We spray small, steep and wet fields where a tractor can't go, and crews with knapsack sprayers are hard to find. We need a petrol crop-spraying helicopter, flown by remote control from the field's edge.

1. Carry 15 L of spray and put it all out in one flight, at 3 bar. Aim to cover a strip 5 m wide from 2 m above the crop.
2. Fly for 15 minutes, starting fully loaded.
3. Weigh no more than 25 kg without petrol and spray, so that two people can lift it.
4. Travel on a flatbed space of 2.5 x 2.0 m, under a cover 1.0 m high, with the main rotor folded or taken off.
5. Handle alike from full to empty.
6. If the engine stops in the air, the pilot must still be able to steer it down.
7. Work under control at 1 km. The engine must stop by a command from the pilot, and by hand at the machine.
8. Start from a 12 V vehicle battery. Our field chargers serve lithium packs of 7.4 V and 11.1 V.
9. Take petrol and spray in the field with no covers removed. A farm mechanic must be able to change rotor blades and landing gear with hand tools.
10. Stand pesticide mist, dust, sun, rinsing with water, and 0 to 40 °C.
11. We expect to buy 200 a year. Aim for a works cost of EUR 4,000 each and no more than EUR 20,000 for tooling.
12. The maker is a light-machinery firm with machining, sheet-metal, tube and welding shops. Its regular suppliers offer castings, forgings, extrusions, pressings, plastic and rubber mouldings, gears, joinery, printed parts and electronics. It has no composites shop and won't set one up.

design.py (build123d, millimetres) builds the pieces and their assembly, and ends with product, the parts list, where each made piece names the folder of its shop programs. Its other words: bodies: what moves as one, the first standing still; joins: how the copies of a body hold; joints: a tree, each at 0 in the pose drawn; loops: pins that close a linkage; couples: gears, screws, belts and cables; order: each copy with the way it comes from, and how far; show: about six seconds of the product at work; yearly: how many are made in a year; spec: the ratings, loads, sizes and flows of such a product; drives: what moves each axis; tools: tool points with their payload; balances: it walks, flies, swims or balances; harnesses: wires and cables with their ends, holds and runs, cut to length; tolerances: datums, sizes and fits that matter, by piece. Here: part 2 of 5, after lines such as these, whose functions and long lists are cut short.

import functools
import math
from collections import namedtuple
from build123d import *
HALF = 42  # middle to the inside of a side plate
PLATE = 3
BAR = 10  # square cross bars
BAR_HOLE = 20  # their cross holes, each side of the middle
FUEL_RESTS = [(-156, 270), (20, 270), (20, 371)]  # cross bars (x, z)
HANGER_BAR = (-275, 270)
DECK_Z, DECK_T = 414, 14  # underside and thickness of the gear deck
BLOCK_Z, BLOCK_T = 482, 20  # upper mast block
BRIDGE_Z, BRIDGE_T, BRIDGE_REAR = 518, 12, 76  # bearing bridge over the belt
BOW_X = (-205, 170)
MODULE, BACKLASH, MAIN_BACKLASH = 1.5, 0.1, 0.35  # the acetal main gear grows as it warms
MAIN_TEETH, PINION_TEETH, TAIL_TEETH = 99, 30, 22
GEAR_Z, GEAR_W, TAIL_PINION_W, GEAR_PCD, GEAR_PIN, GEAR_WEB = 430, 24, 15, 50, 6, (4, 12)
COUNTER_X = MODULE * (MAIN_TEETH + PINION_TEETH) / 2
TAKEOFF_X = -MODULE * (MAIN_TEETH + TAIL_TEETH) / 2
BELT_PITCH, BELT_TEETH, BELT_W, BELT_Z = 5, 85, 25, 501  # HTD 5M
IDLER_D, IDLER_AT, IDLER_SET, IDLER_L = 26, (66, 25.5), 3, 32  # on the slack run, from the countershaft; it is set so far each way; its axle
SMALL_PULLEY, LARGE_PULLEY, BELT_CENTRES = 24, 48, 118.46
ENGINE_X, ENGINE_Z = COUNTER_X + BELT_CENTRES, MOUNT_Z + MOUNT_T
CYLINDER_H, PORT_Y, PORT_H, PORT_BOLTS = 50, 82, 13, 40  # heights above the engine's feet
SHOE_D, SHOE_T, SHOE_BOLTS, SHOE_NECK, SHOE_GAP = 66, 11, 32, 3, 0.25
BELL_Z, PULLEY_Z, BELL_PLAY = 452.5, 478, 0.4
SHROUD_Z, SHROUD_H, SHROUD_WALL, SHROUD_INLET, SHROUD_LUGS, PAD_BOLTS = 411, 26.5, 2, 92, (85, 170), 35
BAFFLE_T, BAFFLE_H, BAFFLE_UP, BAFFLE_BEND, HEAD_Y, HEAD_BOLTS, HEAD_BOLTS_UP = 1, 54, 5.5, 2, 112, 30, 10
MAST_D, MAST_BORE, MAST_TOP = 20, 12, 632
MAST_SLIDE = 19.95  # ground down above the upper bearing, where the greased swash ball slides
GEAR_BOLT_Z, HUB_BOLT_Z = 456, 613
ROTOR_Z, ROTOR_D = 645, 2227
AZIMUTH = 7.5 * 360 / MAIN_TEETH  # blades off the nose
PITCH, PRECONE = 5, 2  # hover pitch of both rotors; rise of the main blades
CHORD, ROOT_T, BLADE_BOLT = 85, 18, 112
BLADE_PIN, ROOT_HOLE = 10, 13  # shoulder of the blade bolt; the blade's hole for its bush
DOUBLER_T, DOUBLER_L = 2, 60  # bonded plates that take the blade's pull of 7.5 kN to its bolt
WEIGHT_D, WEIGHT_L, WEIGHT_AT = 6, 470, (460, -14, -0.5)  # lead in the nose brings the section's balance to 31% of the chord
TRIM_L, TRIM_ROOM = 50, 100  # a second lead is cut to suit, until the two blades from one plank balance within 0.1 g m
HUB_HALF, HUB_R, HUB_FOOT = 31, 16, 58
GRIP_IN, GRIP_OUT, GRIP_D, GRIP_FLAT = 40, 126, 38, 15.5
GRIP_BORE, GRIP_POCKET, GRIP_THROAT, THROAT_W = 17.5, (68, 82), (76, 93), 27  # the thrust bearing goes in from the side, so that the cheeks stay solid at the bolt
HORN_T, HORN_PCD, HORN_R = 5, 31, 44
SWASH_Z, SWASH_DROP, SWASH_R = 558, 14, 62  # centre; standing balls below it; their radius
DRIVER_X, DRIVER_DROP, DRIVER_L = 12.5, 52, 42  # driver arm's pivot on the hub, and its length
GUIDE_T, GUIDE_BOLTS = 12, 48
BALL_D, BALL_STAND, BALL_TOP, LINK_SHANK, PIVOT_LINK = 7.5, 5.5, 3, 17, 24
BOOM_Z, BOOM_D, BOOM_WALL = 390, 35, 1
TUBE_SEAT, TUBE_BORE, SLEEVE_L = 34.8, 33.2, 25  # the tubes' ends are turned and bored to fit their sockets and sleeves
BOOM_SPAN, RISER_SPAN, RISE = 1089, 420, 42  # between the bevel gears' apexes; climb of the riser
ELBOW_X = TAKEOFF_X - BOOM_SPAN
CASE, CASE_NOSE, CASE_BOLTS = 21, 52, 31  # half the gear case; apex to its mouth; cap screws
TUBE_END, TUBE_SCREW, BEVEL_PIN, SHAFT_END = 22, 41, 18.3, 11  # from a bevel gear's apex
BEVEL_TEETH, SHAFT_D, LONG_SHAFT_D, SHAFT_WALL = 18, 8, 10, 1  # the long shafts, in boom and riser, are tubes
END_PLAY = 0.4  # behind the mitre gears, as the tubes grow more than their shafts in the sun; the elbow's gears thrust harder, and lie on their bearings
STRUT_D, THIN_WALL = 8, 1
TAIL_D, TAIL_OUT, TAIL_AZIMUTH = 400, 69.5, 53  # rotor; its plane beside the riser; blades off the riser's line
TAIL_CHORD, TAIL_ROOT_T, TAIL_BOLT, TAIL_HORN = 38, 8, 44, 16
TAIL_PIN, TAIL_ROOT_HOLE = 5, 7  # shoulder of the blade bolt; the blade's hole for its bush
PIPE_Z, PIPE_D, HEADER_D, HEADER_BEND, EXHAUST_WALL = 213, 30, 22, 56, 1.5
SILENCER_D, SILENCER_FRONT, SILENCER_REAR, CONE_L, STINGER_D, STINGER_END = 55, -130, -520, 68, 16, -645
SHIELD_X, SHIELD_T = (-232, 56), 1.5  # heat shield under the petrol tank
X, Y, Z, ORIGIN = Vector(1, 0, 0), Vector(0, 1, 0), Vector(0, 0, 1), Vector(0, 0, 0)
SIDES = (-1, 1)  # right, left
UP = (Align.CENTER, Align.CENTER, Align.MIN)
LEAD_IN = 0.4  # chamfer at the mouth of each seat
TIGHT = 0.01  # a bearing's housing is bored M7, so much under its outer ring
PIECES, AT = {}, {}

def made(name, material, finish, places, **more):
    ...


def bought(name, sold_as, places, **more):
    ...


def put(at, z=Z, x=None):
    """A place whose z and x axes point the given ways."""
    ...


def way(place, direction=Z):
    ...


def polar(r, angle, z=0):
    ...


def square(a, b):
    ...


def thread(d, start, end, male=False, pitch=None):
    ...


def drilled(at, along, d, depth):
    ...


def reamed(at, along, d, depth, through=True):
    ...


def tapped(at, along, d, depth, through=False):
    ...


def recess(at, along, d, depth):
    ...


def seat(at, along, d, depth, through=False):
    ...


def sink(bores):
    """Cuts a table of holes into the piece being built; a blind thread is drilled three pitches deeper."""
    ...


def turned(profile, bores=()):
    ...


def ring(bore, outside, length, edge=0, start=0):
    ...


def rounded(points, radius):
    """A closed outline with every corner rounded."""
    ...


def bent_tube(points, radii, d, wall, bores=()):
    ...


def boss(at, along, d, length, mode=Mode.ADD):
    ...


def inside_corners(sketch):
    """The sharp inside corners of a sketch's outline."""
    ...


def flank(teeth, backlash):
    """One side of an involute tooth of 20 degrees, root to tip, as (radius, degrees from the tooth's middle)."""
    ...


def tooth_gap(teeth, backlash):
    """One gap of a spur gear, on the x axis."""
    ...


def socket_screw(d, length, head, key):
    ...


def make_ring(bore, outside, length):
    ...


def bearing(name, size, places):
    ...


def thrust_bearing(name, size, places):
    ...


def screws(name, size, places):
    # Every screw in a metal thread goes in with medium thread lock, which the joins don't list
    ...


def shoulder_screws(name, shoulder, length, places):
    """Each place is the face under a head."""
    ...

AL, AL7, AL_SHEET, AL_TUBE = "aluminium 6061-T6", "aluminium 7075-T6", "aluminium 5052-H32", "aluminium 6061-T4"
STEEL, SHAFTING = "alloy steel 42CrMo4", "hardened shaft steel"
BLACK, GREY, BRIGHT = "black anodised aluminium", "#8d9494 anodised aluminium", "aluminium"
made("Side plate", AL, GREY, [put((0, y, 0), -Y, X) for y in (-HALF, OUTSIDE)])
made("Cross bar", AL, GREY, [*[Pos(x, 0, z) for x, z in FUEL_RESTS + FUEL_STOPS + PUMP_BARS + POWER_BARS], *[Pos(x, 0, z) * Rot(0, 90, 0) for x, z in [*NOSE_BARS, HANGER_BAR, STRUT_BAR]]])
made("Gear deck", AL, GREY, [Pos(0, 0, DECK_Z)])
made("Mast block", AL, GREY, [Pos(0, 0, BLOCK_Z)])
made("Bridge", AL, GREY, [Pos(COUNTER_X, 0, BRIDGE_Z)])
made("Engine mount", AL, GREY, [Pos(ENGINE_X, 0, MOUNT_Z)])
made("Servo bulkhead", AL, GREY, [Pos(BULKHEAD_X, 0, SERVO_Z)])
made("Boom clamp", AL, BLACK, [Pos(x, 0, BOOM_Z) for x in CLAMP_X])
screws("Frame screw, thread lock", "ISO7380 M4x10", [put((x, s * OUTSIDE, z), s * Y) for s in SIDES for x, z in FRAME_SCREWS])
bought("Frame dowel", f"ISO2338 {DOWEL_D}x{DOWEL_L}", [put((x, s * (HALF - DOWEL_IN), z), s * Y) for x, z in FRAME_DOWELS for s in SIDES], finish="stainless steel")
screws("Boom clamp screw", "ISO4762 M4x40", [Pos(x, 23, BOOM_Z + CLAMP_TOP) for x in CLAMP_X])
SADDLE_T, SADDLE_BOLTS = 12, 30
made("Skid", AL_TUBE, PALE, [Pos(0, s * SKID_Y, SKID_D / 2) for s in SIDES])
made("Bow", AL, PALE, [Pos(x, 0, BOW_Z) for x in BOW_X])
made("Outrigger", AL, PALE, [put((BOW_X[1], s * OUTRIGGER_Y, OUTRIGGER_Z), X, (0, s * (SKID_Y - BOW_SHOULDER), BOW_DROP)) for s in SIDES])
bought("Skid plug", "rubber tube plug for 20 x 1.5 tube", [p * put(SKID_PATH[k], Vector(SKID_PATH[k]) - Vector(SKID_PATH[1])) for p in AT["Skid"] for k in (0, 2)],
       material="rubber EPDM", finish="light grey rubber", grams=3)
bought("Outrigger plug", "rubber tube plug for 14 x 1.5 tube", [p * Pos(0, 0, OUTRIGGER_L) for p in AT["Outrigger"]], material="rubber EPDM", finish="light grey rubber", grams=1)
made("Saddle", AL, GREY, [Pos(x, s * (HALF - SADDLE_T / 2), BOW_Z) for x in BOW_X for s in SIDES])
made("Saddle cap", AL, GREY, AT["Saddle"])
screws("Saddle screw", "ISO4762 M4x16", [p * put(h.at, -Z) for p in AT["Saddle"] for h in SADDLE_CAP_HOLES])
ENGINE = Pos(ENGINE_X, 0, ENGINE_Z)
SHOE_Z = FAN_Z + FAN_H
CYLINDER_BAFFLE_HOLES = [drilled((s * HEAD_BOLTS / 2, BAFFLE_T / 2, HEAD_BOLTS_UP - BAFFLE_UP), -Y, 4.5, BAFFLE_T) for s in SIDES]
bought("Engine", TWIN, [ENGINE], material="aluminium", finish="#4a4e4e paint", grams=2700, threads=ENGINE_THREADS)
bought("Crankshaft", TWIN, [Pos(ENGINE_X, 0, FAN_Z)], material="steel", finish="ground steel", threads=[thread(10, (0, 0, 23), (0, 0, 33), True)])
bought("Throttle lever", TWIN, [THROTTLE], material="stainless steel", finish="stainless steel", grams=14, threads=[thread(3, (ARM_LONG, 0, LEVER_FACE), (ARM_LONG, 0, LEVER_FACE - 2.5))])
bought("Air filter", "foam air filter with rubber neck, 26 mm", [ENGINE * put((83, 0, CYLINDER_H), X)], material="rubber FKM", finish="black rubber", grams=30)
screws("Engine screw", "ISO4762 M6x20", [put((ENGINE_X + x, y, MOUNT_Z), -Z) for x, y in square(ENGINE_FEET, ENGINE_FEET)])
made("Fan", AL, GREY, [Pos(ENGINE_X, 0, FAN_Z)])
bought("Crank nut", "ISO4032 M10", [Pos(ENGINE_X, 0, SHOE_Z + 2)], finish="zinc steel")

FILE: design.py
made("Cylinder baffle", AL_SHEET, BLACK, [ENGINE * Rot(0, 0, a) * Pos(0, HEAD_Y + BAFFLE_T / 2, CYLINDER_H + BAFFLE_UP) for a in (180, 0)])
screws("Baffle screw", "ISO7380 M4x8", [p * put(h.at, Y) for p in AT["Cylinder baffle"] for h in CYLINDER_BAFFLE_HOLES])
made("Shroud floor", AL, BLACK, [Pos(ENGINE_X, 0, SHROUD_Z)])
screws("Floor screw", "ISO7380 M4x10", [Pos(ENGINE_X + x, y, SHROUD_Z + SHROUD_WALL) for x, y in square(PAD_BOLTS, PAD_BOLTS)])
made("Fan shroud", "PA12", "black plastic", [Pos(ENGINE_X, 0, SHROUD_Z + SHROUD_WALL)])
screws("Shroud screw", "ISO7380 M3x10", [AT["Fan shroud"][0] * Pos(x, y, PLATE) for x, y in square(*SHROUD_LUGS)])
screws("Shroud nut", "ISO10511 M3", [put((ENGINE_X + x, y, SHROUD_Z), -Z) for x, y in square(*SHROUD_LUGS)])
made("Clutch shoe", STEEL, "blackened steel", [Pos(ENGINE_X, 0, SHOE_Z)])
screws("Shoe screw", "ISO4762 M4x18", [Pos(ENGINE_X, s * SHOE_BOLTS / 2, SHOE_Z + SHOE_T) for s in SIDES])
made("Clutch bell", STEEL, "blackened steel", [Pos(ENGINE_X, 0, BELL_Z)])
made("Clutch liner", "phenolic laminate", "brown plastic", AT["Clutch bell"])
bearing("Pilot bearing", "688", [Pos(ENGINE_X, 0, BELL_Z + 16.5)])
made("Pilot spacer", "stainless steel 303", "stainless steel", [AT["Pilot bearing inner"][0] * put(ORIGIN, -Z)])
bearing("Bell bearing", "6001", [Pos(ENGINE_X, 0, BRIDGE_Z)])

# ---------------------------------------------------------------- reduction, 2 x 3.3 to 1

BELT_LAND, BELT_BACK = 0.57, 1.17  # HTD 5M: tooth land inside, and back outside the pitch line
BELT_TOOTH = [(-1.45, 0), (-1.2, 1.0), (-0.55, 1.8), (0.55, 1.8), (1.2, 1.0), (1.45, 0)]
LARGE_R, SMALL_R = (teeth * BELT_PITCH / (2 * math.pi) for teeth in (LARGE_PULLEY, SMALL_PULLEY))
WHEELS = [(ORIGIN, LARGE_R), (X * BELT_CENTRES, SMALL_R), (Vector(IDLER_AT), -IDLER_D / 2 - BELT_BACK)]  # centre, pitch radius; the idler bends the belt backward


def belt_legs():
    """For each wheel: how far along the belt and at what angle the belt meets it, the length that lies on it, and the run to the next."""
    spans = [(b - a, ra - rb) for (a, ra), (b, rb) in zip(WHEELS, WHEELS[1:] + WHEELS[:1])]
    leaves = [math.degrees(math.atan2(span.Y, span.X) - math.acos(step / span.length)) for span, step in spans]
    legs, start = [], 0
    for k, ((_, r), (span, step)) in enumerate(zip(WHEELS, spans)):
        wrap, run = math.radians(leaves[k] - leaves[k - 1]) * r % abs(2 * math.pi * r), math.sqrt(span.length**2 - step**2)
        legs.append((start, leaves[k - 1], wrap, run))
        start += wrap + run
    return legs


BELT_LEGS = belt_legs()


def belt_point(s, h):
    """s along the pitch line from where it meets the large pulley, h outside it."""
    k = sum(s >= leg[0] for leg in BELT_LEGS[1:])
    (centre, r), (start, meets, wrap, _) = WHEELS[k], BELT_LEGS[k]
    angle = meets + math.degrees(min(s - start, wrap) / r)
    point = centre + polar(r + h, angle) + polar(max(s - start - wrap, 0), angle + 90)
    return point.X, point.Y


def make_belt():
    wraps = [[belt_point(start + share * wrap, BELT_BACK) for share in (0, 0.5, 1)] for start, _, wrap, _ in BELT_LEGS]
    with BuildPart() as belt:
        with BuildSketch():
            with BuildLine():
                for k, points in enumerate(wraps):
                    Line(wraps[k - 1][-1], points[0])
                    ThreePointArc(*points)
            make_face()
            add(rounded([belt_point(k * BELT_PITCH + u, -BELT_LAND - v) for k in range(BELT_TEETH) for u, v in BELT_TOOTH], 0), mode=Mode.SUBTRACT)
        extrude(amount=BELT_W / 2, both=True)
    return belt.part


def pulley(teeth, leg, profile, start, bores=()):
    r = teeth * BELT_PITCH / (2 * math.pi)
    with BuildPart() as wheel:
        add(turned(profile, bores))
        with BuildSketch(Plane.XY.offset(start)):
            with PolarLocations(r - BELT_LAND, teeth, start_angle=leg[1] - math.degrees(leg[0] / r)):
                SlotOverall(4.4, 3.2)
        extrude(amount=BELT_W + 2, mode=Mode.SUBTRACT)
    return wheel.part


def make_small_pulley():
    r, top = SMALL_R - BELT_LAND, BRIDGE_Z - PULLEY_Z - BELL_PLAY
    return pulley(SMALL_PULLEY, BELT_LEGS[1], [(6, 0), (13, 0), (13, 8), (21, 8), (21, 9.5), (r, 9.5), (r, 36.5), (21, 36.5), (21, 38), (8, 38), (8, top), (6, top)], 9.5,
                  [drilled((13, 0, 4), -X, 4, 26)])


def make_large_pulley():
    return pulley(LARGE_PULLEY, BELT_LEGS[0], [(17.48, 0), (23, 0), (23, 10), (32, 10), (32, 0), (LARGE_R - BELT_LAND, 0), (LARGE_R - BELT_LAND, 27), (32, 27), (32, 17), (23, 17), (23, 27),
                                               (15, 27), (15, 24.5), (17.48, 24.5)], 0)


def make_idler_axle():
    return turned(ring(6.2, 13, IDLER_L, 0.3))


def make_idler_roller():
    return turned(ring(13.1, IDLER_D, BELT_W + 2, 0.5, IDLER_L + BELT_Z - BRIDGE_Z - BELT_W / 2 - 1))


# Journals: 15 k5 for the lower 6002, m5 for the CSK15s, h6 for the upper 6002, so that the bridge lifts off for a new belt
COUNTERSHAFT = [(0, -11), (7.503, -11, 0.5), (7.503, -2), (10, -2), (10, -0.5, 1), (24, -0.5), (24, GEAR_W + 0.5), (9.5, GEAR_W + 0.5, 1), (9.5, BELT_Z - 11 - GEAR_Z, 0.3),
                (7.506, BELT_Z - 11 - GEAR_Z), (7.506, BRIDGE_Z - 1 - GEAR_Z), (7.5, BRIDGE_Z - 1 - GEAR_Z), (7.5, BRIDGE_Z + 9 - GEAR_Z, 0.5), (0, BRIDGE_Z + 9 - GEAR_Z)]
FREEWHEEL_SPACER = ring(15.1, 19, BRIDGE_Z - BELT_Z - 11, 0.2)
MAIN_TIP = MODULE * (MAIN_TEETH + 2) / 2
MAIN_RIM, WEB_T, FLANGE_TOP = 65, GEAR_WEB[1] - GEAR_WEB[0], GEAR_WEB[1] + 6
MAIN_GEAR = [(18, GEAR_WEB[0], LEAD_IN), (MAIN_RIM, GEAR_WEB[0], 2), (MAIN_RIM, 0, 0.3), (MAIN_TIP, 0), (MAIN_TIP, GEAR_W), (MAIN_RIM, GEAR_W, 0.3), (MAIN_RIM, GEAR_WEB[1], 2), (18, GEAR_WEB[1], LEAD_IN)]
MAIN_GEAR_HOLES = [hole(polar(r, 60 * k + turn, GEAR_WEB[0]), Z, d, WEB_T) for k in range(6) for hole, r, turn, d in ((reamed, GEAR_PCD / 2, 0, GEAR_PIN + 0.03), (recess, 49, 30, 24))]
GEAR_HUB = [(10.01, -2), (13, -2), (13, 0), (17.975, 0, 0.5), (17.975, GEAR_WEB[1]), (31, GEAR_WEB[1], 0.3), (31, FLANGE_TOP, 0.3), (17.5, FLANGE_TOP), (17.5, 32, 0.5), (10.01, 32, LEAD_IN)]
GEAR_HUB_HOLES = [*[tapped(polar(GEAR_PCD / 2, 60 * k, FLANGE_TOP), -Z, 5, FLANGE_TOP - GEAR_WEB[1], True) for k in range(6)], reamed((0, HUB_R, GEAR_BOLT_Z - GEAR_Z), -Y, 6, 2 * HUB_R)]
TAIL_PINION = [(4, 0, 0.3), (18, 0), (18, TAIL_PINION_W), (7, TAIL_PINION_W, 1), (7, 24, 0.5), (4, 24, 0.3)]
TAIL_PINION_HOLES = [drilled((7, 0, 20), -X, 2.5, 14)]
MAST_COLLAR_HOLES = [seat((0, 0, 12), -Z, MAST_D, 12, True), drilled((18.6, 8, 6), -Y, 4.5, 7.5), tapped((18.6, -1.6, 6), -Y, 4, 6.4, True)]
MAST_L, MAST_STEP = MAST_TOP - DECK_Z, BLOCK_Z + BLOCK_T + 1 - DECK_Z
MAST = [(MAST_BORE / 2, 0, 0.6), (MAST_D / 2, 0, 0.6), (MAST_D / 2, MAST_STEP), (MAST_SLIDE / 2, MAST_STEP), (MAST_SLIDE / 2, MAST_L, 0.6), (MAST_BORE / 2, MAST_L, 0.6)]
MAST_HOLES = [reamed((0, MAST_D / 2, z - DECK_Z), -Y, 6, MAST_D) for z in (GEAR_BOLT_Z, HUB_BOLT_Z)]


def spur_gear(profile, teeth, bores=(), backlash=BACKLASH):
    # The hardened pinions run dry on the acetal main gear; the closed bevel cases are packed with grease
    with BuildPart() as gear:
        add(turned(profile, bores))
        with PolarLocations(0, teeth, start_angle=180 / teeth):
            add(tooth_gap(teeth, backlash), mode=Mode.SUBTRACT, clean=False)
    return gear.part


def make_countershaft():
    return spur_gear(COUNTERSHAFT, PINION_TEETH)


def make_freewheel_spacer():
    return turned(FREEWHEEL_SPACER)


def make_main_gear():
    return spur_gear(MAIN_GEAR, MAIN_TEETH, MAIN_GEAR_HOLES, MAIN_BACKLASH)


def make_tail_pinion():
    return spur_gear(TAIL_PINION, TAIL_TEETH, TAIL_PINION_HOLES)


def make_gear_hub():
    with BuildPart() as hub:
        add(turned(GEAR_HUB))
        with Locations(*[(0, s * (HUB_R + 5), FLANGE_TOP) for s in SIDES]):  # flats under the cross bolt
            Box(40, 10, 20, align=UP, mode=Mode.SUBTRACT)
        sink(GEAR_HUB_HOLES)
    return hub.part


def make_mast():
    return turned(MAST, MAST_HOLES)


def make_mast_collar():
    with BuildPart() as collar:
        with BuildSketch() as plan:
            Circle(16)
            add(rounded([(0, -8), (24, -8), (24, 8), (0, 8)], 1.5))
            fillet(inside_corners(plan), 1.6)
            Rectangle(30, 3.2, align=(Align.MIN, Align.CENTER), mode=Mode.SUBTRACT)  # slit
        extrude(amount=12)
        sink(MAST_COLLAR_HOLES)
    return collar.part


def on_mast(z):
    return Pos(0, 0, z) * Rot(0, 0, AZIMUTH)


bought("Small pulley", "timing pulley HTD 5M, 24 teeth, 25 mm belt, flanged, bore 12, cross-drilled", [Pos(ENGINE_X, 0, PULLEY_Z)], material="aluminium 6061", finish=BRIGHT, grams=78)
bought("Pulley pin", "spring pin ISO 8752 4 x 26", [put((ENGINE_X, 0, PULLEY_Z + 4), X)], material="spring steel", finish="blackened steel")
bought("Large pulley", "timing pulley HTD 5M, 48 teeth, 25 mm belt, bore 35 R6", [Pos(COUNTER_X, 0, BELT_Z - 13.5)], material="aluminium 6061", finish=BRIGHT, grams=150)
bought("Belt", "timing belt HTD 5M, high-power grade, 25 wide, endless, 425 long, 85 teeth", [Pos(COUNTER_X, 0, BELT_Z)], material="rubber", finish="black rubber", grams=36, flexible=True)
IDLER, IDLER_FOOT = "belt idler roller 26 x 27 on two sealed ball bearings, axle bore 6", Pos(COUNTER_X, 0, BRIDGE_Z - IDLER_L) * Pos(IDLER_AT)
bought("Idler axle", IDLER, [IDLER_FOOT], material="steel", finish="ground steel", grams=22)
bought("Idler roller", IDLER, [IDLER_FOOT], material="aluminium 6061", finish=BRIGHT, grams=32)
screws("Idler bolt", "ISO4762 M6x55", [IDLER_FOOT * put(ORIGIN, -Z)])
screws("Idler washer", "ISO7089 M6", [IDLER_FOOT * Pos(0, 0, IDLER_L + BRIDGE_T)])
screws("Idler nut", "ISO7040 M6", [p * Pos(0, 0, 1.6) for p in AT["Idler washer"]])
bought("Freewheel", "sprag freewheel CSK15, 15 x 35 x 11, 17 N m, locked under power", [Pos(COUNTER_X, 0, BELT_Z + z) for z in (-11, 0)], material="bearing steel", finish="ground steel", grams=60)
made("Countershaft", STEEL, "blackened steel", [Pos(COUNTER_X, 0, GEAR_Z)])
made("Freewheel spacer", AL, GREY, [Pos(COUNTER_X, 0, BELT_Z + 11)])
bearing("Countershaft bearing", "6002", [Pos(COUNTER_X, 0, z) for z in (DECK_Z + DECK_T - 9, BRIDGE_Z)])
made("Main gear", "acetal (POM)", "black plastic", [on_mast(GEAR_Z)])
made("Gear hub", AL7, BLACK, [on_mast(GEAR_Z)])
shoulder_screws("Gear screw", GEAR_PIN, WEB_T, [on_mast(GEAR_Z) * put(h.at, -Z) for h in MAIN_GEAR_HOLES[::2]])
made("Tail pinion", STEEL, "blackened steel", [put((TAKEOFF_X, 0, GEAR_Z), Z, Y)])
made("Mast", SHAFTING, "ground steel", [on_mast(DECK_Z)])
screws("Mast bolt", "ISO4762 M6x40", [on_mast(z) * put(Y * HUB_R, Y) for z in (GEAR_BOLT_Z, HUB_BOLT_Z)])
screws("Mast nut", "ISO7040 M6", [on_mast(z) * put(-Y * HUB_R, -Y, X) for z in (GEAR_BOLT_Z, HUB_BOLT_Z)])
bearing("Mast bearing", "6004", [Pos(0, 0, z - 12) for z in (DECK_Z + DECK_T, BLOCK_Z + BLOCK_T)])
thrust_bearing("Mast thrust", "51104", [put((0, 0, BLOCK_Z + 3), -Z)])
made("Mast collar", AL7, BLACK, [on_mast(BLOCK_Z - 19)])
screws("Collar screw", "ISO4762 M4x16", [AT["Mast collar"][0] * put(MAST_COLLAR_HOLES[1].at, Y)])


# ---------------------------------------------------------------- exhaust: one TIG weldment

FLANGE_T, GASKET_T = 5, 1
HEADER_PATH = [(0, PORT_Y, ENGINE_Z + PORT_H - GASKET_T - 1 - PIPE_Z), (0, PORT_Y, 0), (0, 7, 0)]
PIPE_FRONT, PIPE_L = ENGINE_X + 22, 420
EXHAUST_PIPE_HOLES = [drilled((PIPE_D / 2, 0, 22), -X, HEADER_D, PIPE_D)]
CONE_INSIDE = [(STINGER_D / 2 + 0.1, 0), (13, 0), (SILENCER_D / 2 - EXHAUST_WALL, CONE_L)]
STINGER_L, CONE_R = 66, 3


def port_flange(bore, thickness):
    with BuildPart() as flange:
        with BuildSketch():
            SlotOverall(56, 34)
            Circle(bore / 2, mode=Mode.SUBTRACT)
            with GridLocations(PORT_BOLTS, 0, 2, 1):
                Circle(2.75, mode=Mode.SUBTRACT)
        extrude(amount=thickness)
    return flange.part


def make_exhaust_flange():
    return port_flange(HEADER_D + 0.3, FLANGE_T)


def make_exhaust_gasket():
    return port_flange(HEADER_D - 2 * EXHAUST_WALL, GASKET_T)


def make_header():
    return bent_tube(HEADER_PATH, HEADER_BEND, HEADER_D, EXHAUST_WALL)


def make_exhaust_pipe():
    return turned(ring(PIPE_D - 2 * EXHAUST_WALL, PIPE_D, PIPE_L), EXHAUST_PIPE_HOLES)


def make_pipe_cap():
    return turned(ring(0, PIPE_D, PLATE))


def make_silencer_cap():
    return turned(ring(PIPE_D + 0.3, SILENCER_D, PLATE))


def make_silencer_shell():
    return turned(ring(SILENCER_D - 2 * EXHAUST_WALL, SILENCER_D, SILENCER_FRONT - SILENCER_REAR))


def make_silencer_baffle():
    with BuildPart() as baffle:
        with BuildSketch():
            Circle(SILENCER_D / 2 - EXHAUST_WALL - 0.15)
            with PolarLocations(16, 6):
                Circle(4, mode=Mode.SUBTRACT)
        extrude(amount=PLATE)
    return baffle.part


def make_silencer_cone():
    (hole, _), (small, _), (large, length) = CONE_INSIDE
    lean = math.atan2(large - small, length)
    rim = (large + EXHAUST_WALL * math.cos(lean), length - EXHAUST_WALL * math.sin(lean))
    knee = (small + EXHAUST_WALL * math.tan(math.pi / 4 - lean / 2), -EXHAUST_WALL)
    with BuildPart() as cone:
        with BuildSketch(Plane.XZ) as section:
            Polygon((hole, -EXHAUST_WALL), knee, rim, *CONE_INSIDE[::-1], align=None)
            for corner, r in ((knee, CONE_R + EXHAUST_WALL), (CONE_INSIDE[1], CONE_R)):
                fillet(section.vertices().sort_by_distance(corner)[0], r)
        revolve(axis=Axis.Z)
    return cone.part


def make_stinger():
    return turned(ring(STINGER_D - 2 * THIN_WALL, STINGER_D, STINGER_L))


def make_silencer_hanger():
    up = HANGER_BAR[1] - PIPE_Z
    with BuildPart() as hanger:
        with BuildSketch():
            Circle(SILENCER_D / 2 + 6.5)
            add(rounded([(-16, 10), (16, 10), (30, up + 7), (-30, up + 7)], 5))
            Circle(SILENCER_D / 2 + 2.4, mode=Mode.SUBTRACT)  # round the sleeve, in which the hot silencer grows by 2 mm
            with Locations(*[(s * BAR_HOLE, up) for s in SIDES]):
                Circle(2.4, mode=Mode.SUBTRACT)
            with Locations((0, up - 10)):
                Circle(10, mode=Mode.SUBTRACT)
        extrude(amount=PLATE)
    return hanger.part


SHIELD_Z = FUEL_RESTS[0][1] - BAR / 2 - SHIELD_T
SHIELD_HOLES = [(x, s * BAR_HOLE) for x, _ in FUEL_RESTS[:2] for s in SIDES]


def make_heat_shield():
    (rear, front), step = SHIELD_X, BOW_X[0] + 22
    wide, narrow = HALF - 2, HALF - SADDLE_T - 2  # narrow between the rear saddles
    with BuildPart() as shield:
        with BuildSketch():
            add(rounded([(rear, -narrow), (step, -narrow), (step, -wide), (front, -wide), (front, wide), (step, wide), (step, narrow), (rear, narrow)], 3))
            with Locations(*SHIELD_HOLES):
                Circle(2.25, mode=Mode.SUBTRACT)
        extrude(amount=SHIELD_T)
    return shield.part


def on_pipe(x, z=-X):
    return put((x, 0, PIPE_Z), z, -Y)


made("Exhaust flange", AL, BRIGHT, [ENGINE * Pos(0, s * PORT_Y, PORT_H - GASKET_T - FLANGE_T) for s in SIDES])
bought("Exhaust gasket", "exhaust gasket of the engine, graphite on steel, 1 mm", [p * Pos(0, 0, FLANGE_T) for p in AT["Exhaust flange"]], material="steel", finish="blackened steel", grams=3)
made("Header", AL_TUBE, BRIGHT, [Pos(ENGINE_X, 0, PIPE_Z) * Rot(0, 0, a) for a in (180, 0)])
made("Exhaust pipe", AL, BRIGHT, [on_pipe(PIPE_FRONT)])
made("Pipe cap", AL, BRIGHT, [on_pipe(PIPE_FRONT, X)])
made("Silencer cap", AL, BRIGHT, [on_pipe(SILENCER_FRONT, X)])
made("Silencer shell", AL, BRIGHT, [on_pipe(SILENCER_FRONT)])
made("Silencer baffle", AL, BRIGHT, [on_pipe(SILENCER_REAR + 4, X)])
made("Silencer cone", "aluminium 3003-H14", BRIGHT, [on_pipe(SILENCER_REAR - CONE_L, X)])
made("Stinger", AL, BRIGHT, [on_pipe(STINGER_END, X)])
made("Silencer hanger", AL, BRIGHT, [on_pipe(HANGER_BAR[0] - BAR / 2)])
bought("Silencer sleeve", "silicone exhaust sleeve 54 x 3.5 x 16, 300 C", [on_pipe(HANGER_BAR[0] + 1.5)], material="silicone", finish="light grey rubber", grams=12)
screws("Flange screw", "ISO4762 M5x16", [p * put((s * PORT_BOLTS / 2, 0, 0), -Z) for p in AT["Exhaust flange"] for s in SIDES])
screws("Hanger screw", "ISO7380 M4x10", [put((HANGER_BAR[0] - BAR / 2 - PLATE, s * BAR_HOLE, HANGER_BAR[1]), -X) for s in SIDES])
made("Heat shield", AL_SHEET, BRIGHT, [Pos(0, 0, SHIELD_Z)])
screws("Shield screw", "ISO7380 M4x10", [put((x, y, SHIELD_Z), -Z) for x, y in SHIELD_HOLES])


# ---------------------------------------------------------------- rotor head: x along the span; the rotor turns clockwise from above

HEAD = on_mast(ROTOR_Z)
HALVES = [HEAD * Rot(0, 0, a) for a in (0, 180)]
GRIPS = [half * Rot(-PITCH, 0, 0) for half in HALVES]
SPINDLE_D, SPINDLE_HALF, DAMPER_T = 12, GRIP_POCKET[0] + 9, 8  # two dampers a side


def outward(x):
    """A place on the span whose z points to the blade's tip, with y unchanged."""
    return put((x, 0, 0), X, -Z)


ROTOR_HUB_HOLES = [*[seat((s * HUB_HALF, 0, 0), -s * X, 22, 2 * DAMPER_T) for s in SIDES], drilled((HUB_HALF, 0, 0), -X, 16, 2 * HUB_HALF),
                   seat((0, 0, -HUB_FOOT), Z, MAST_SLIDE + 0.02, MAST_TOP - ROTOR_Z + HUB_FOOT), reamed((0, HUB_R, HUB_BOLT_Z - ROTOR_Z), -Y, 6, 2 * HUB_R),
                   *[tapped((s * DRIVER_X, s * HUB_R, -DRIVER_DROP), -s * Y, 3, 6) for s in SIDES]]


def make_rotor_hub():
    with BuildPart() as hub:
        with BuildSketch(Plane.YZ):
            Circle(HUB_R)
            Rectangle(2 * HUB_R, HUB_FOOT, align=(Align.CENTER, Align.MAX))
        extrude(amount=17, both=True)
        boss((-HUB_HALF, 0, 0), X, 2 * HUB_R, 2 * HUB_HALF)
        sink(ROTOR_HUB_HOLES)
    return hub.part


SPINDLE = ring(0, SPINDLE_D, 2 * SPINDLE_HALF, 0.4, -SPINDLE_HALF)
SPINDLE_HOLES = [tapped((0, 0, s * SPINDLE_HALF), -s * Z, 8, 16) for s in SIDES]
DAMPER_COLLAR = [(6.015, 0, 0.2), (10, 0, 0.2), (10, 1.5, 0.2), (7.7, 1.5), (7.7, GRIP_IN - HUB_HALF, 0.2), (6.015, GRIP_IN - HUB_HALF, 0.2)]
GRIP_SPACER = ring(20, 23.9, 12, 0.3)
MAIN_GRIP = [(12 - TIGHT / 2, GRIP_IN, LEAD_IN), (GRIP_D / 2, GRIP_IN, 0.4), (GRIP_D / 2, GRIP_OUT, 1.5), (GRIP_BORE / 2, GRIP_OUT), (GRIP_BORE / 2, GRIP_POCKET[1]), (THROAT_W / 2, GRIP_POCKET[1]),
             (THROAT_W / 2, GRIP_POCKET[0]), (GRIP_BORE / 2, GRIP_POCKET[0]), (GRIP_BORE / 2, GRIP_IN + 24), (12 - TIGHT / 2, GRIP_IN + 24)]  # two 6901, one 51101
MAIN_GRIP_HOLES = [*[tapped(polar(HORN_PCD / 2, 45 + 90 * k, GRIP_IN), Z, 3, 8) for k in range(4)], reamed((GRIP_FLAT, 0, BLADE_BOLT), -X, BLADE_PIN, 2 * GRIP_FLAT)]
PITCH_HORN_HOLES = [recess((0, 0, -HORN_T), Z, 20, HORN_T), *[drilled(polar(HORN_PCD / 2, 45 + 90 * k, -HORN_T), Z, 3.4, HORN_T) for k in range(4)],
                    tapped((0, -HORN_R, BALL_STAND - GRIP_IN), Z, 3, 9)]


def make_spindle():
    return turned(SPINDLE, SPINDLE_HOLES)


def make_damper():
    return turned(ring(SPINDLE_D - 0.6, 22.7, DAMPER_T))  # 90 Shore A, squeezed 12% between hub and spindle


def make_damper_collar():
    return turned(DAMPER_COLLAR)


def make_grip_spacer():
    return turned(GRIP_SPACER)


def make_main_grip():
    with BuildPart() as grip:
        add(turned(MAIN_GRIP))
        with BuildSketch(Plane.XZ):
            with Locations((0, sum(GRIP_THROAT) / 2)):
                RectangleRounded(THROAT_W, GRIP_THROAT[1] - GRIP_THROAT[0], 5.5)
                Rectangle(ROOT_T, GRIP_OUT, align=(Align.CENTER, Align.MIN))  # fork for an 18 mm blade root
            with Locations(*[(s * (GRIP_FLAT + 10), BLADE_BOLT + 13) for s in SIDES]):
                RectangleRounded(20, 60, 8)
        extrude(amount=GRIP_D, both=True, mode=Mode.SUBTRACT)
        sink(MAIN_GRIP_HOLES)
    return grip.part


def make_pitch_horn():
    with BuildPart() as horn:
        with BuildSketch() as plan:
            Circle(GRIP_D / 2 + 0.5)
            SlotCenterPoint((0, -HORN_R / 2), (0, 0), 14)
            fillet(inside_corners(plan), 12)
        extrude(amount=-HORN_T)
        boss((0, -HORN_R, 0), -Z, 10, GRIP_IN - BALL_STAND)
        sink(PITCH_HORN_HOLES)
    return horn.part


def blade_section(x, nose, chord, thick, foil, edge):
    """A symmetric section from y = nose aft: foil 1 is a four-digit NACA shape, 0 the root's full oval; edge is the trailing edge's thickness."""
    half = []
    for k in range(1, 13):
        c = (1 - math.cos(math.pi * k / 14)) / (1 - math.cos(math.pi * 12 / 14))
        naca = 5 * (0.2969 * math.sqrt(c) - 0.126 * c - 0.3516 * c**2 + 0.2843 * c**3 - 0.1036 * c**4)
        half.append((nose + c * chord, foil * (thick * naca + c * edge / 2) + (1 - foil) * thick * math.sqrt(0.85 * c * (1 - 0.85 * c))))
    points = [*[Vector(x, y, z) for y, z in half[::-1]], Vector(x, nose, 0), *[Vector(x, y, -z) for y, z in half]]
    return Face(Wire([Edge.make_spline(points, parameters=list(range(len(points)))), Edge.make_line(points[-1], points[0])]))


def blade(rows, edge, root_t, cone, bores):
    heel = -rows[0][0] - 1
    with BuildPart() as piece:
        loft([blade_section(*row, edge) for row in rows], ruled=True)
        with BuildSketch(Plane.XZ.rotated((0, cone, 0))):  # flats that the grip clamps
            for s in SIDES:
                add(rounded([(-2 * heel, s * root_t / 2), (rows[1][0], s * root_t / 2), (rows[1][0] + 2 * heel, s * 0.65 * rows[0][3]), (-2 * heel, s * 0.65 * rows[0][3])], 0))
        extrude(amount=100, both=True, mode=Mode.SUBTRACT)
        with BuildSketch():  # round heel, so that the blade folds
            Rectangle(2 * heel, 4 * heel, align=(Align.MAX, Align.CENTER))
            Circle(heel, mode=Mode.SUBTRACT)
        extrude(amount=root_t, both=True, mode=Mode.SUBTRACT)
        sink(bores)
    return piece.part


TRAILING_EDGE = 1.2
BLADE_L, TAIL_BLADE_L = ROTOR_D / 2 - BLADE_BOLT, TAIL_D / 2 - TAIL_BOLT
# Sections from the blade bolt outward: x, leading edge, chord, thickness, share of aerofoil
MAIN_BLADE = [(-23, -21, 42, 27, 0), (DOUBLER_L + 2, -21, 42, 27, 0), (102, -22, 60, 17, 0.5), (135, -23, 76, 13, 0.85), (170, -23, CHORD, 11.5, 1),
              (BLADE_L - 70, -23, CHORD, 10.5, 1), (BLADE_L - 25, -18, 78, 9, 1), (BLADE_L, -4, 60, 6.5, 1)]
TAIL_BLADE = [(-11, -9.5, 19, 12, 0), (10, -9.5, 19, 12, 0), (26, -9.5, 29, 6.5, 0.6), (42, -9.5, TAIL_CHORD, 4.4, 1), (TAIL_BLADE_L - 15, -9.5, TAIL_CHORD, 3.5, 1),
              (TAIL_BLADE_L, -6, 33, 2.8, 1)]
WOOD_T = ROOT_T - 0.1 - 2 * DOUBLER_T
GROOVE_R, GROOVE_L, GROOVE_AT = WEIGHT_D / 2 + 0.1, TRIM_ROOM + WEIGHT_L, Vector(WEIGHT_AT) - X * TRIM_ROOM
MAIN_BLADE_HOLES = [drilled(way(Rot(0, PRECONE, 0)) * WOOD_T / 2, -way(Rot(0, PRECONE, 0)), ROOT_HOLE, WOOD_T + 1)]
TAIL_BLADE_HOLES = [drilled((0, 0, TAIL_ROOT_T / 2), -Z, TAIL_ROOT_HOLE, TAIL_ROOT_T)]
ROOT_BUSH = ring(BLADE_PIN, ROOT_HOLE - 0.1, ROOT_T - 0.4, 0.3, 0.2 - ROOT_T / 2)


def make_main_blade():
    with BuildPart() as groove:
        with BuildSketch(Plane.XY.offset(GROOVE_R)):
            SlotCenterPoint((GROOVE_L / 2, 0), (0, 0), 2 * GROOVE_R)
        extrude(amount=-ROOT_T)
        fillet(groove.edges().group_by(Axis.Z)[-1], WEIGHT_D / 2)
    with BuildPart() as piece:
        add(blade(MAIN_BLADE, TRAILING_EDGE, WOOD_T, PRECONE, MAIN_BLADE_HOLES))
        add(Pos(GROOVE_AT) * groove.part, mode=Mode.SUBTRACT)
    return piece.part


def make_blade_filler():
    with BuildPart() as filler:  # sanded flush and painted with the blade
        loft([blade_section(*row, TRAILING_EDGE) for row in MAIN_BLADE[4:6]], ruled=True)
        with Locations(GROOVE_AT - Z):
            Box(GROOVE_L, 2 * GROOVE_R, ROOT_T, align=(Align.MIN, Align.CENTER, Align.MAX), mode=Mode.INTERSECT)
        boss(GROOVE_AT, X, WEIGHT_D, TRIM_ROOM - TRIM_L)
        boss(Vector(WEIGHT_AT) - X * TRIM_L, X, WEIGHT_D, TRIM_L + WEIGHT_L, Mode.SUBTRACT)
    return filler.part


def make_root_doubler():
    with BuildPart() as doubler:
        with BuildSketch() as plan:
            Circle(17)
            RectangleRounded(DOUBLER_L, 28, 6, align=(Align.MIN, Align.CENTER))
            fillet(inside_corners(plan), 10)
            Circle(ROOT_HOLE / 2 + 0.05, mode=Mode.SUBTRACT)
        extrude(amount=DOUBLER_T)
    return doubler.part


def make_root_bush():
    return turned(ROOT_BUSH)


made("Rotor hub", AL7, BLACK, [HEAD])
made("Spindle", SHAFTING, "ground steel", [HEAD * outward(0)])
made("Damper", "rubber NBR", "black rubber", [p * outward(HUB_HALF - k * DAMPER_T) for k in (2, 1) for p in HALVES])
made("Damper collar", "stainless steel 303", "stainless steel", [p * outward(HUB_HALF) for p in HALVES])
made("Main grip", AL7, BLACK, [p * outward(0) for p in GRIPS])
made("Grip spacer", AL, GREY, [p * outward(GRIP_IN + 6) for p in GRIPS])
bearing("Grip bearing", "6901", [p * outward(GRIP_IN + x) for p in GRIPS for x in (18, 0)])
thrust_bearing("Grip thrust", "51101", [p * outward(GRIP_POCKET[0]) for p in GRIPS])
bought("Spindle washer", "hardened washer DIN 6340 M8, 8.4 x 23 x 4", [p * outward(SPINDLE_HALF) for p in HALVES], material="steel", finish="zinc steel")
screws("Spindle screw", "ISO4762 M8x16", [p * outward(SPINDLE_HALF + 4) for p in HALVES])
made("Pitch horn", AL7, BLACK, [p * outward(GRIP_IN) for p in GRIPS])
screws("Horn screw", "ISO4762 M3x12", [p * put(h.at, -Z) for p in AT["Pitch horn"] for h in PITCH_HORN_HOLES[1:5]])
made("Main blade", "ash", "white paint", [p * Pos(BLADE_BOLT, 0, 0) * Rot(0, -PRECONE, 0) for p in GRIPS])
bought("Blade weight", f"lead wire {WEIGHT_D} mm, cut to {WEIGHT_L}", [p * put(WEIGHT_AT, X) for p in AT["Main blade"]], material="lead", finish="dark grey paint", grams=151)
bought("Trim weight", f"lead wire {WEIGHT_D} mm, cut to balance, {TRIM_ROOM} at most", [p * put(WEIGHT_AT, -X) for p in AT["Main blade"]], material="lead", finish="dark grey paint", grams=16)
bought("Blade filler", "epoxy resin filler", AT["Main blade"], material="epoxy resin", finish="white paint", grams=5)
made("Root doubler", AL, BRIGHT, [p * Pos(BLADE_BOLT, 0, z) for p in GRIPS for z in (WOOD_T / 2, -WOOD_T / 2 - DOUBLER_T)])
made("Root bush", "stainless steel 303", "stainless steel", [p * Pos(BLADE_BOLT, 0, 0) for p in GRIPS])
shoulder_screws("Blade bolt", BLADE_PIN, 30, [p * Pos(BLADE_BOLT, 0, GRIP_FLAT) for p in GRIPS])
screws("Blade washer", "ISO7089 M8", [p * put((BLADE_BOLT, 0, -GRIP_FLAT), -Z, X) for p in GRIPS])
screws("Blade nut", "ISO7040 M8", [p * Pos(0, 0, 1.6) for p in AT["Blade washer"]])

# ---------------------------------------------------------------- swashplate

SWASH = Pos(0, 0, SWASH_Z)
SWASH_INPUTS = (-60, 60, 180)
KEEPERS = [polar(29.3, a, 3.5) for a in SWASH_INPUTS]  # washers that reach over the outer ring
SNAP_GROOVE = (19.25, -19.1, -17.5)  # for a snap ring SW 40: radius, from, to
TURNING_RING = [(16, -21), (20.005, -21, LEAD_IN), (20.005, SNAP_GROOVE[1]), SNAP_GROOVE[:2], SNAP_GROOVE[::2], (20.005, SNAP_GROOVE[2]),
                (20.005, -10.5), (21.5, -10.5), (21.5, 6, 0.3), (17.49, 6, LEAD_IN), (17.49, -6), (16, -6)]  # outside a 6808, inside a GE20
TURNING_RING_HOLES = [tapped(polar(HORN_R, a) + polar(BALL_STAND, a + 90), polar(1, a + 90), 3, 8, True) for a in range(0, 360, 90)]
STANDING_RING_HOLES = [recess((0, 0, 5), -Z, 70, 1.5), seat((0, 0, 3.5), -Z, 52 - TIGHT, 7), recess((0, 0, 5), -Z, 48, 10),  # bearing 6808
                       *[tapped(at, -Z, 3, 8.5, True) for at in KEEPERS],
                       *[tapped(polar(SWASH_R - BALL_STAND, a), polar(-1, a), 3, 9) for a in SWASH_INPUTS], tapped((42, 0, 0), -X, 4, 8.5)]
GUIDE_HOLES = [drilled((-GUIDE_T, s * GUIDE_BOLTS / 2, 0), X, 4.5, GUIDE_T) for s in SIDES]
DRIVER_REACH = HUB_R + 0.1 - 2.5  # from the arm's inner face to the end of its boss
DRIVER_ARM_HOLES = [reamed(ORIGIN, -Z, 4.03, 4.8), tapped((DRIVER_L, 0, DRIVER_REACH), -Z, 3, 6)]


def make_swash_ball():
    with BuildPart() as ball:
        Sphere(14.5)
        Box(30, 30, 16, mode=Mode.INTERSECT)
        Cylinder(MAST_D / 2, 20, mode=Mode.SUBTRACT)
    return ball.part


def make_swash_race():
    with BuildPart() as race:
        Cylinder(17.5, 12)
        Sphere(14.55, mode=Mode.SUBTRACT)
    return race.part


def make_turning_ring():
    with BuildPart() as piece:
        with BuildSketch() as plan:
            Circle(22.5)
            with PolarLocations(0, 4), Locations((HORN_R / 2 + 4, BALL_STAND + 4)):
                RectangleRounded(HORN_R, 8, 1)
            fillet(inside_corners(plan), 5.5)
            Circle(19, mode=Mode.SUBTRACT)
        extrude(amount=4, both=True)
        add(turned(TURNING_RING))
        sink(TURNING_RING_HOLES)
    return piece.part


def make_standing_ring():
    with BuildPart() as piece:
        with BuildSketch() as plan:
            Circle(30)
            for a, reach in [*[(a, SWASH_R - BALL_STAND) for a in SWASH_INPUTS], (0, 42)]:
                with Locations(Rot(0, 0, a) * Pos(reach / 2, 0)):
                    RectangleRounded(reach, 9, 1)
            fillet(inside_corners(plan), 5.5)
        extrude(amount=5, both=True)
        sink(STANDING_RING_HOLES)
    return piece.part


def make_snap_ring():
    with BuildPart() as piece:
        add(make_ring(2 * SNAP_GROOVE[0], 43.1, 1.5))
        Box(30, 4, 4, align=(Align.MIN, Align.CENTER, Align.CENTER), mode=Mode.SUBTRACT)
    return piece.part


def make_guide_pin():
    return socket_screw(4, 6, [(2.5, 0), (2.5, 32, 0.3)], 2.5)


def make_guide_roller():
    half = [(2.52, 4.8), (5.5, 4.8), (5.5, 3.6), (4, 3)]
    return turned([*half, *[(r, -z) for r, z in half[::-1]]])


def make_swash_guide():
    with BuildPart() as guide:
        with BuildSketch(Plane.YZ.offset(-GUIDE_T)):
            add(rounded([(-30, -8), (30, -8), (30, 7), (15, 12), (11, 52), (-11, 52), (-15, 12), (-30, 7)], 3))
            with Locations((0, 36)):
                SlotOverall(80, 8.1, rotation=90, mode=Mode.SUBTRACT)
        extrude(amount=4)
        for h in GUIDE_HOLES:
            boss(h.at, X, 10, GUIDE_T)
        sink(GUIDE_HOLES)
    return guide.part

def make_driver_arm():
    with BuildPart() as arm:
        with BuildSketch():
            SlotCenterPoint((DRIVER_L / 2, 0), (0, 0), 9)
        extrude(amount=-4.8)
        boss((DRIVER_L, 0, 0), Z, 8, DRIVER_REACH)
        sink(DRIVER_ARM_HOLES)
    return arm.part


def driver_knee():
    """Where the driver arm meets its link, in the head's frame."""
    span = DRIVER_BALL - DRIVER_PIVOT
    angle = math.acos((DRIVER_L**2 + span.length**2 - PIVOT_LINK**2) / (2 * DRIVER_L * span.length))
    return DRIVER_PIVOT + span.normalized().rotate(Axis.Y, -math.degrees(angle)) * DRIVER_L


DRIVER_PIVOT, DRIVER_BALL = Vector(DRIVER_X, 0, -DRIVER_DROP), Vector(HORN_R, 0, SWASH_Z - ROTOR_Z)
DRIVER_KNEE = driver_knee()
GE20 = "spherical plain bearing GE20 C, PTFE-lined, 20 x 35 x 16"
bought("Swash ball", GE20, [on_mast(SWASH_Z)], material="bearing steel", finish="chrome", grams=30)
bought("Swash race", GE20, [on_mast(SWASH_Z)], material="steel", finish="ground steel", grams=32)
made("Turning ring", AL7, BLACK, [on_mast(SWASH_Z)])
made("Standing ring", AL7, GREY, [SWASH * Pos(0, 0, -SWASH_DROP)])
bearing("Swash bearing", "6808", [SWASH * Pos(0, 0, -SWASH_DROP - 3.5)])
bought("Snap ring", "snap ring SW 40 for shafts, 38.5 x 43.1 x 1.5", [on_mast(SWASH_Z + SNAP_GROOVE[2] - 1.5)], material="spring steel", finish="blackened steel", flexible=True)
bought("Keeper washer", "large washer ISO 7093 M3, 3.2 x 9 x 0.8", [AT["Standing ring"][0] * Pos(at) for at in KEEPERS], material="stainless steel", finish="stainless steel")
screws("Keeper screw", "ISO7380 M3x6", [p * Pos(0, 0, 0.8) for p in AT["Keeper washer"]])
bought("Guide pin", "threaded guide pin 5 x 32, M4, hexagon socket", [SWASH * put((42, 0, -SWASH_DROP), X)], material="stainless steel", finish="stainless steel",
       threads=[thread(4, (0, 0, 0), (0, 0, -6), True)])
bought("Guide roller", "flanged guide roller 8 x 11, bore 5", [SWASH * put((BRIDGE_REAR - GUIDE_T + 2, 0, -SWASH_DROP), X)], material="brass", finish="brass")
made("Swash guide", "acetal (POM)", "black plastic", [Pos(BRIDGE_REAR, 0, BRIDGE_Z + BRIDGE_T / 2)])
screws("Guide screw", "ISO7380 M4x20", [AT["Swash guide"][0] * put(h.at, -X) for h in GUIDE_HOLES])
made("Driver arm", AL7, BLACK, [p * put(DRIVER_PIVOT + Y * (HUB_R + 0.1), -Y, DRIVER_KNEE - DRIVER_PIVOT) for p in HALVES])


# ---------------------------------------------------------------- boom and tail drive; each frame stands at the apex of a bevel pair

RISER = Vector(-math.cos(math.radians(RISE)), 0, math.sin(math.radians(RISE)))
FRONT_APEX, ELBOW_APEX = Vector(TAKEOFF_X, 0, BOOM_Z), Vector(ELBOW_X, 0, BOOM_Z)
TAIL_APEX = ELBOW_APEX + RISER * RISER_SPAN
FRONT, TAIL = Pos(FRONT_APEX), put(TAIL_APEX, Y, RISER)
TUBE_ENDS = [put(FRONT_APEX, -X, Y), put(ELBOW_APEX, X, Y), put(ELBOW_APEX, RISER, Y), TAIL * put(ORIGIN, -X, Y)]  # z into the tube, x along its screws
CAP_T, DECK_SPIGOT = 3, 21.97


def tube_socket(along, across):
    """Socket for the tube's turned end, room for the gear behind it, and two holes for the screws that pin the tube."""
    mouth = along * CASE_NOSE
    return [seat(mouth, -along, TUBE_SEAT, CASE_NOSE - TUBE_END), recess(mouth, -along, 30, CASE_NOSE - 1),
            drilled(along * TUBE_SCREW + across * CASE, -across, 4.5, 2 * CASE)]


GEAR_CASE_HOLES = [seat((0, 0, CASE), -Z, 31, 4), recess((0, 0, CASE), -Z, 30.4, CASE + 15.2), seat((0, 0, -15.2), -Z, 16 - TIGHT, 4.8), drilled((0, 0, -20), -Z, 13, 1),  # bearing 688
                   *[tapped((x, y, CASE), -Z, 3, 8) for x, y in square(CASE_BOLTS, CASE_BOLTS)], *tube_socket(-X, Y)]
CASE_CAP_HOLES = [recess((0, 0, -3), Z, 24, 4), seat((0, 0, 1), Z, 16 - TIGHT, 5), drilled((0, 0, 6), Z, 13, 2),  # bearing 688
                  *[drilled((x, y, 0), Z, 3.4, CAP_T) for x, y in square(CASE_BOLTS, CASE_BOLTS)]]
ELBOW_HOLES = [*tube_socket(X, Z), *tube_socket(polar(1, 180 - RISE), Z)]
ELBOW_ROUND = 12


def make_gear_case():
    with BuildPart() as case:
        with BuildSketch() as plan:
            add(rounded([(-CASE_NOSE, -CASE), (CASE, -CASE), (CASE, CASE), (-CASE_NOSE, CASE)], 0))
            fillet(plan.vertices().group_by(Axis.X)[-1], 6)
        extrude(amount=CASE, both=True)
        sink(GEAR_CASE_HOLES)
    return case.part


def make_case_cap():
    with BuildPart() as cap:
        with BuildSketch():
            RectangleRounded(2 * CASE, 2 * CASE, 6)
        extrude(amount=CAP_T)
        boss(ORIGIN, -Z, 30.97, 3)  # spigot in the case
        boss(ORIGIN, Z, DECK_SPIGOT, 8)  # spigot in the gear deck
        levels = cap.edges().group_by(Axis.Z)
        chamfer(levels[0] + levels[-1], 0.3)
        sink(CASE_CAP_HOLES)
    return cap.part


def make_elbow():
    leg, side = polar(CASE_NOSE, 180 - RISE), polar(CASE, 90 - RISE)
    mitre = Vector(CASE * math.tan(math.radians(RISE / 2)), CASE)
    with BuildPart() as elbow:
        with BuildSketch() as plan:
            add(rounded([(p.X, p.Y) for p in (Vector(CASE_NOSE, -CASE), Vector(CASE_NOSE, CASE), mitre, leg + side, leg - side, -mitre)], 0))
            fillet(plan.vertices().sort_by_distance(ORIGIN)[:2], CASE)
        extrude(amount=CASE, both=True)
        fillet([e for e in elbow.edges().filter_by(Plane.XY) if math.hypot(e.center().X, e.center().Y) < CASE_NOSE - 1], ELBOW_ROUND)
        sink(ELBOW_HOLES)
    return elbow.part


BOOM_L, RISER_L, PINNED = BOOM_SPAN - 2 * TUBE_END, RISER_SPAN - 2 * TUBE_END, TUBE_SCREW - TUBE_END
BOOM_HOLES = [drilled((BOOM_D / 2, 0, z), -X, 4.2, BOOM_D) for z in (PINNED, BOOM_L - PINNED)]
RISER_HOLES = [BOOM_HOLES[0], drilled((0, BOOM_D / 2, RISER_L - PINNED), -Y, 4.2, BOOM_D)]
BORE_R = BOOM_D / 2 - BOOM_WALL
SLEEVE_R, SPIGOT_R = TUBE_BORE / 2 - 0.015, TUBE_SEAT / 2 - 0.015
CARRIER_R = BORE_R - 0.15  # slides through the tube as it is drawn, and is bonded there
SLEEVE_SEAT, CARRIER_SEAT = ([(8, deep), (9.5 - TIGHT / 2, deep), (9.5 - TIGHT / 2, 0, LEAD_IN)] for deep in (5 + END_PLAY, 5))  # bearing 6800
BEARING_SLEEVE = [*SLEEVE_SEAT, (SLEEVE_R, 0, 0.3), (SLEEVE_R, SLEEVE_L, 0.8), (10.5, SLEEVE_L, 0.3), (10.5, 8), (8, 8)]
BEARING_SLEEVE_HOLES = [tapped((s * SLEEVE_R, 0, PINNED), -s * X, 4, 7, True) for s in SIDES]
BEARING_CARRIER = [*CARRIER_SEAT, (CARRIER_R, 0, 0.8), (CARRIER_R, 9, 0.8), (8, 9)]
PIN_IN = BEVEL_PIN - SHAFT_END
BOOM_SHAFT_L, RISER_SHAFT_L = BOOM_SPAN - 2 * SHAFT_END, RISER_SPAN - 2 * SHAFT_END
BOOM_SHAFT_HOLES, RISER_SHAFT_HOLES = ([drilled((LONG_SHAFT_D / 2, 0, z), -X, 2.5, LONG_SHAFT_D) for z in (PIN_IN, length - PIN_IN)] for length in (BOOM_SHAFT_L, RISER_SHAFT_L))
TAKEOFF_SHAFT = ring(0, SHAFT_D, GEAR_Z + 44 - BOOM_Z, 0.5, -20)
TAKEOFF_SHAFT_HOLES = [drilled((SHAFT_D / 2, 0, z), -X, 2.5, SHAFT_D) for z in (BEVEL_PIN, GEAR_Z + 20 - BOOM_Z)]
TAIL_SHAFT = ring(0, SHAFT_D, TAIL_OUT + 36, 0.5, -TAIL_OUT - 8)
TAIL_SHAFT_HOLES = [drilled(polar(SHAFT_D / 2, 90 - TAIL_AZIMUTH, BEVEL_PIN), polar(-1, 90 - TAIL_AZIMUTH), 2.5, SHAFT_D)]
TAIL_FLAT = (3.4, 7)  # under the hub's set screw: from the axis, length
GEAR_SPACER = ring(SHAFT_D + 0.1, 10, 25.4, 0.15)


def tail_tube(length):
    outside = [(SPIGOT_R, 0, 0.2), (SPIGOT_R, CASE_NOSE - TUBE_END + 1), (BOOM_D / 2, CASE_NOSE - TUBE_END + 2)]
    inside = [(TUBE_BORE / 2, 0, 0.2), (TUBE_BORE / 2, SLEEVE_L + 1), (BORE_R, SLEEVE_L + 2)]
    near = [*inside[::-1], *outside]
    return [*near, *[(r, length - z, *edge) for r, z, *edge in near[::-1]]]


def make_boom():
    return turned(tail_tube(BOOM_L), BOOM_HOLES)


def make_riser():
    return turned(tail_tube(RISER_L), RISER_HOLES)


def make_bearing_sleeve():
    return turned(BEARING_SLEEVE, BEARING_SLEEVE_HOLES)


def make_bearing_carrier():
    return turned(BEARING_CARRIER)


def make_boom_shaft():
    return turned(ring(LONG_SHAFT_D - 2 * SHAFT_WALL, LONG_SHAFT_D, BOOM_SHAFT_L), BOOM_SHAFT_HOLES)


def make_riser_shaft():
    return turned(ring(LONG_SHAFT_D - 2 * SHAFT_WALL, LONG_SHAFT_D, RISER_SHAFT_L), RISER_SHAFT_HOLES)


def make_takeoff_shaft():
    return turned(TAKEOFF_SHAFT, TAKEOFF_SHAFT_HOLES)


def make_tail_shaft():
    with BuildPart() as shaft:
        add(turned(TAIL_SHAFT, TAIL_SHAFT_HOLES))
        with Locations((0, TAIL_FLAT[0] + 1, -TAIL_OUT)):
            Box(SHAFT_D, 2, TAIL_FLAT[1], mode=Mode.SUBTRACT)
    return shaft.part


def make_gear_spacer():
    return turned(GEAR_SPACER)


def make_bevel_gear(shaft_angle, longer=0, bore=SHAFT_D):
    """A straight bevel gear of a 1 to 1 pair, its apex at the origin and its hub toward +z."""
    cone = math.radians(shaft_angle / 2)
    pitch, toe = MODULE * BEVEL_TEETH / 2, 0.71
    along, back = Vector(math.sin(cone), 0, math.cos(cone)), Vector(math.cos(cone), 0, -math.sin(cone))
    points, root = flank(BEVEL_TEETH / math.cos(cone), BACKLASH)

    def heel(r, a):
        return along * (pitch / math.sin(cone)) + back * (polar(r, a).X - pitch / math.cos(cone)) + Y * polar(r, a).Y

    side = [(root - 0.6, points[0][1]), *points]
    outline = [heel(r, a) for r, a in side] + [heel(r, -a) for r, a in side[::-1]]
    tooth = Solid.make_loft([Wire.make_polygon([p * share for p in outline]) for share in (0.99, toe + 0.01)], ruled=True)
    foot, rim, end = heel(root, 0), heel(root - 1.2, 0), TUBE_END + longer
    with BuildPart() as gear:
        add(turned([(bore / 2, foot.Z * toe), (foot.X * toe, foot.Z * toe), (foot.X, foot.Z), (rim.X, rim.Z), (7, rim.Z), (7, end - 0.6), (bore / 2 + 1.2, end - 0.6), (bore / 2 + 1.2, end),
                    (bore / 2, end)]))
        with PolarLocations(0, BEVEL_TEETH):
            add(tooth)
        sink([drilled((7, 0, BEVEL_PIN), -X, 2.5, 14)])
    return gear.part


made("Gear case", AL, BLACK, [FRONT, TAIL])
made("Case cap", AL, BLACK, [p * Pos(0, 0, CASE) for p in (FRONT, TAIL)])
screws("Deck screw", "ISO4762 M3x20", [Pos(TAKEOFF_X + x, y, DECK_Z + DECK_T - 3.5) for x, y in square(CASE_BOLTS, CASE_BOLTS)])
screws("Cap screw", "ISO4762 M3x10", [TAIL * Pos(x, y, CASE + CAP_T) for x, y in square(CASE_BOLTS, CASE_BOLTS)])
bearing("Case bearing", "688", [p * Pos(0, 0, z) for p in (FRONT, TAIL) for z in (-20, TUBE_END)])
made("Gear spacer", AL, GREY, [p * Pos(0, 0, -15) for p in (FRONT, TAIL)])
made("Takeoff shaft", SHAFTING, "ground steel", [FRONT * Rot(0, 0, 90)])
made("Tail shaft", SHAFTING, "ground steel", [TAIL * Rot(0, 0, TAIL_AZIMUTH)])
made("Elbow", AL, BLACK, [put(ELBOW_APEX, -Y, X)])
made("Boom", AL, BLACK, [TUBE_ENDS[0] * Pos(0, 0, TUBE_END)])
made("Riser", AL, BLACK, [TUBE_ENDS[2] * Pos(0, 0, TUBE_END)])
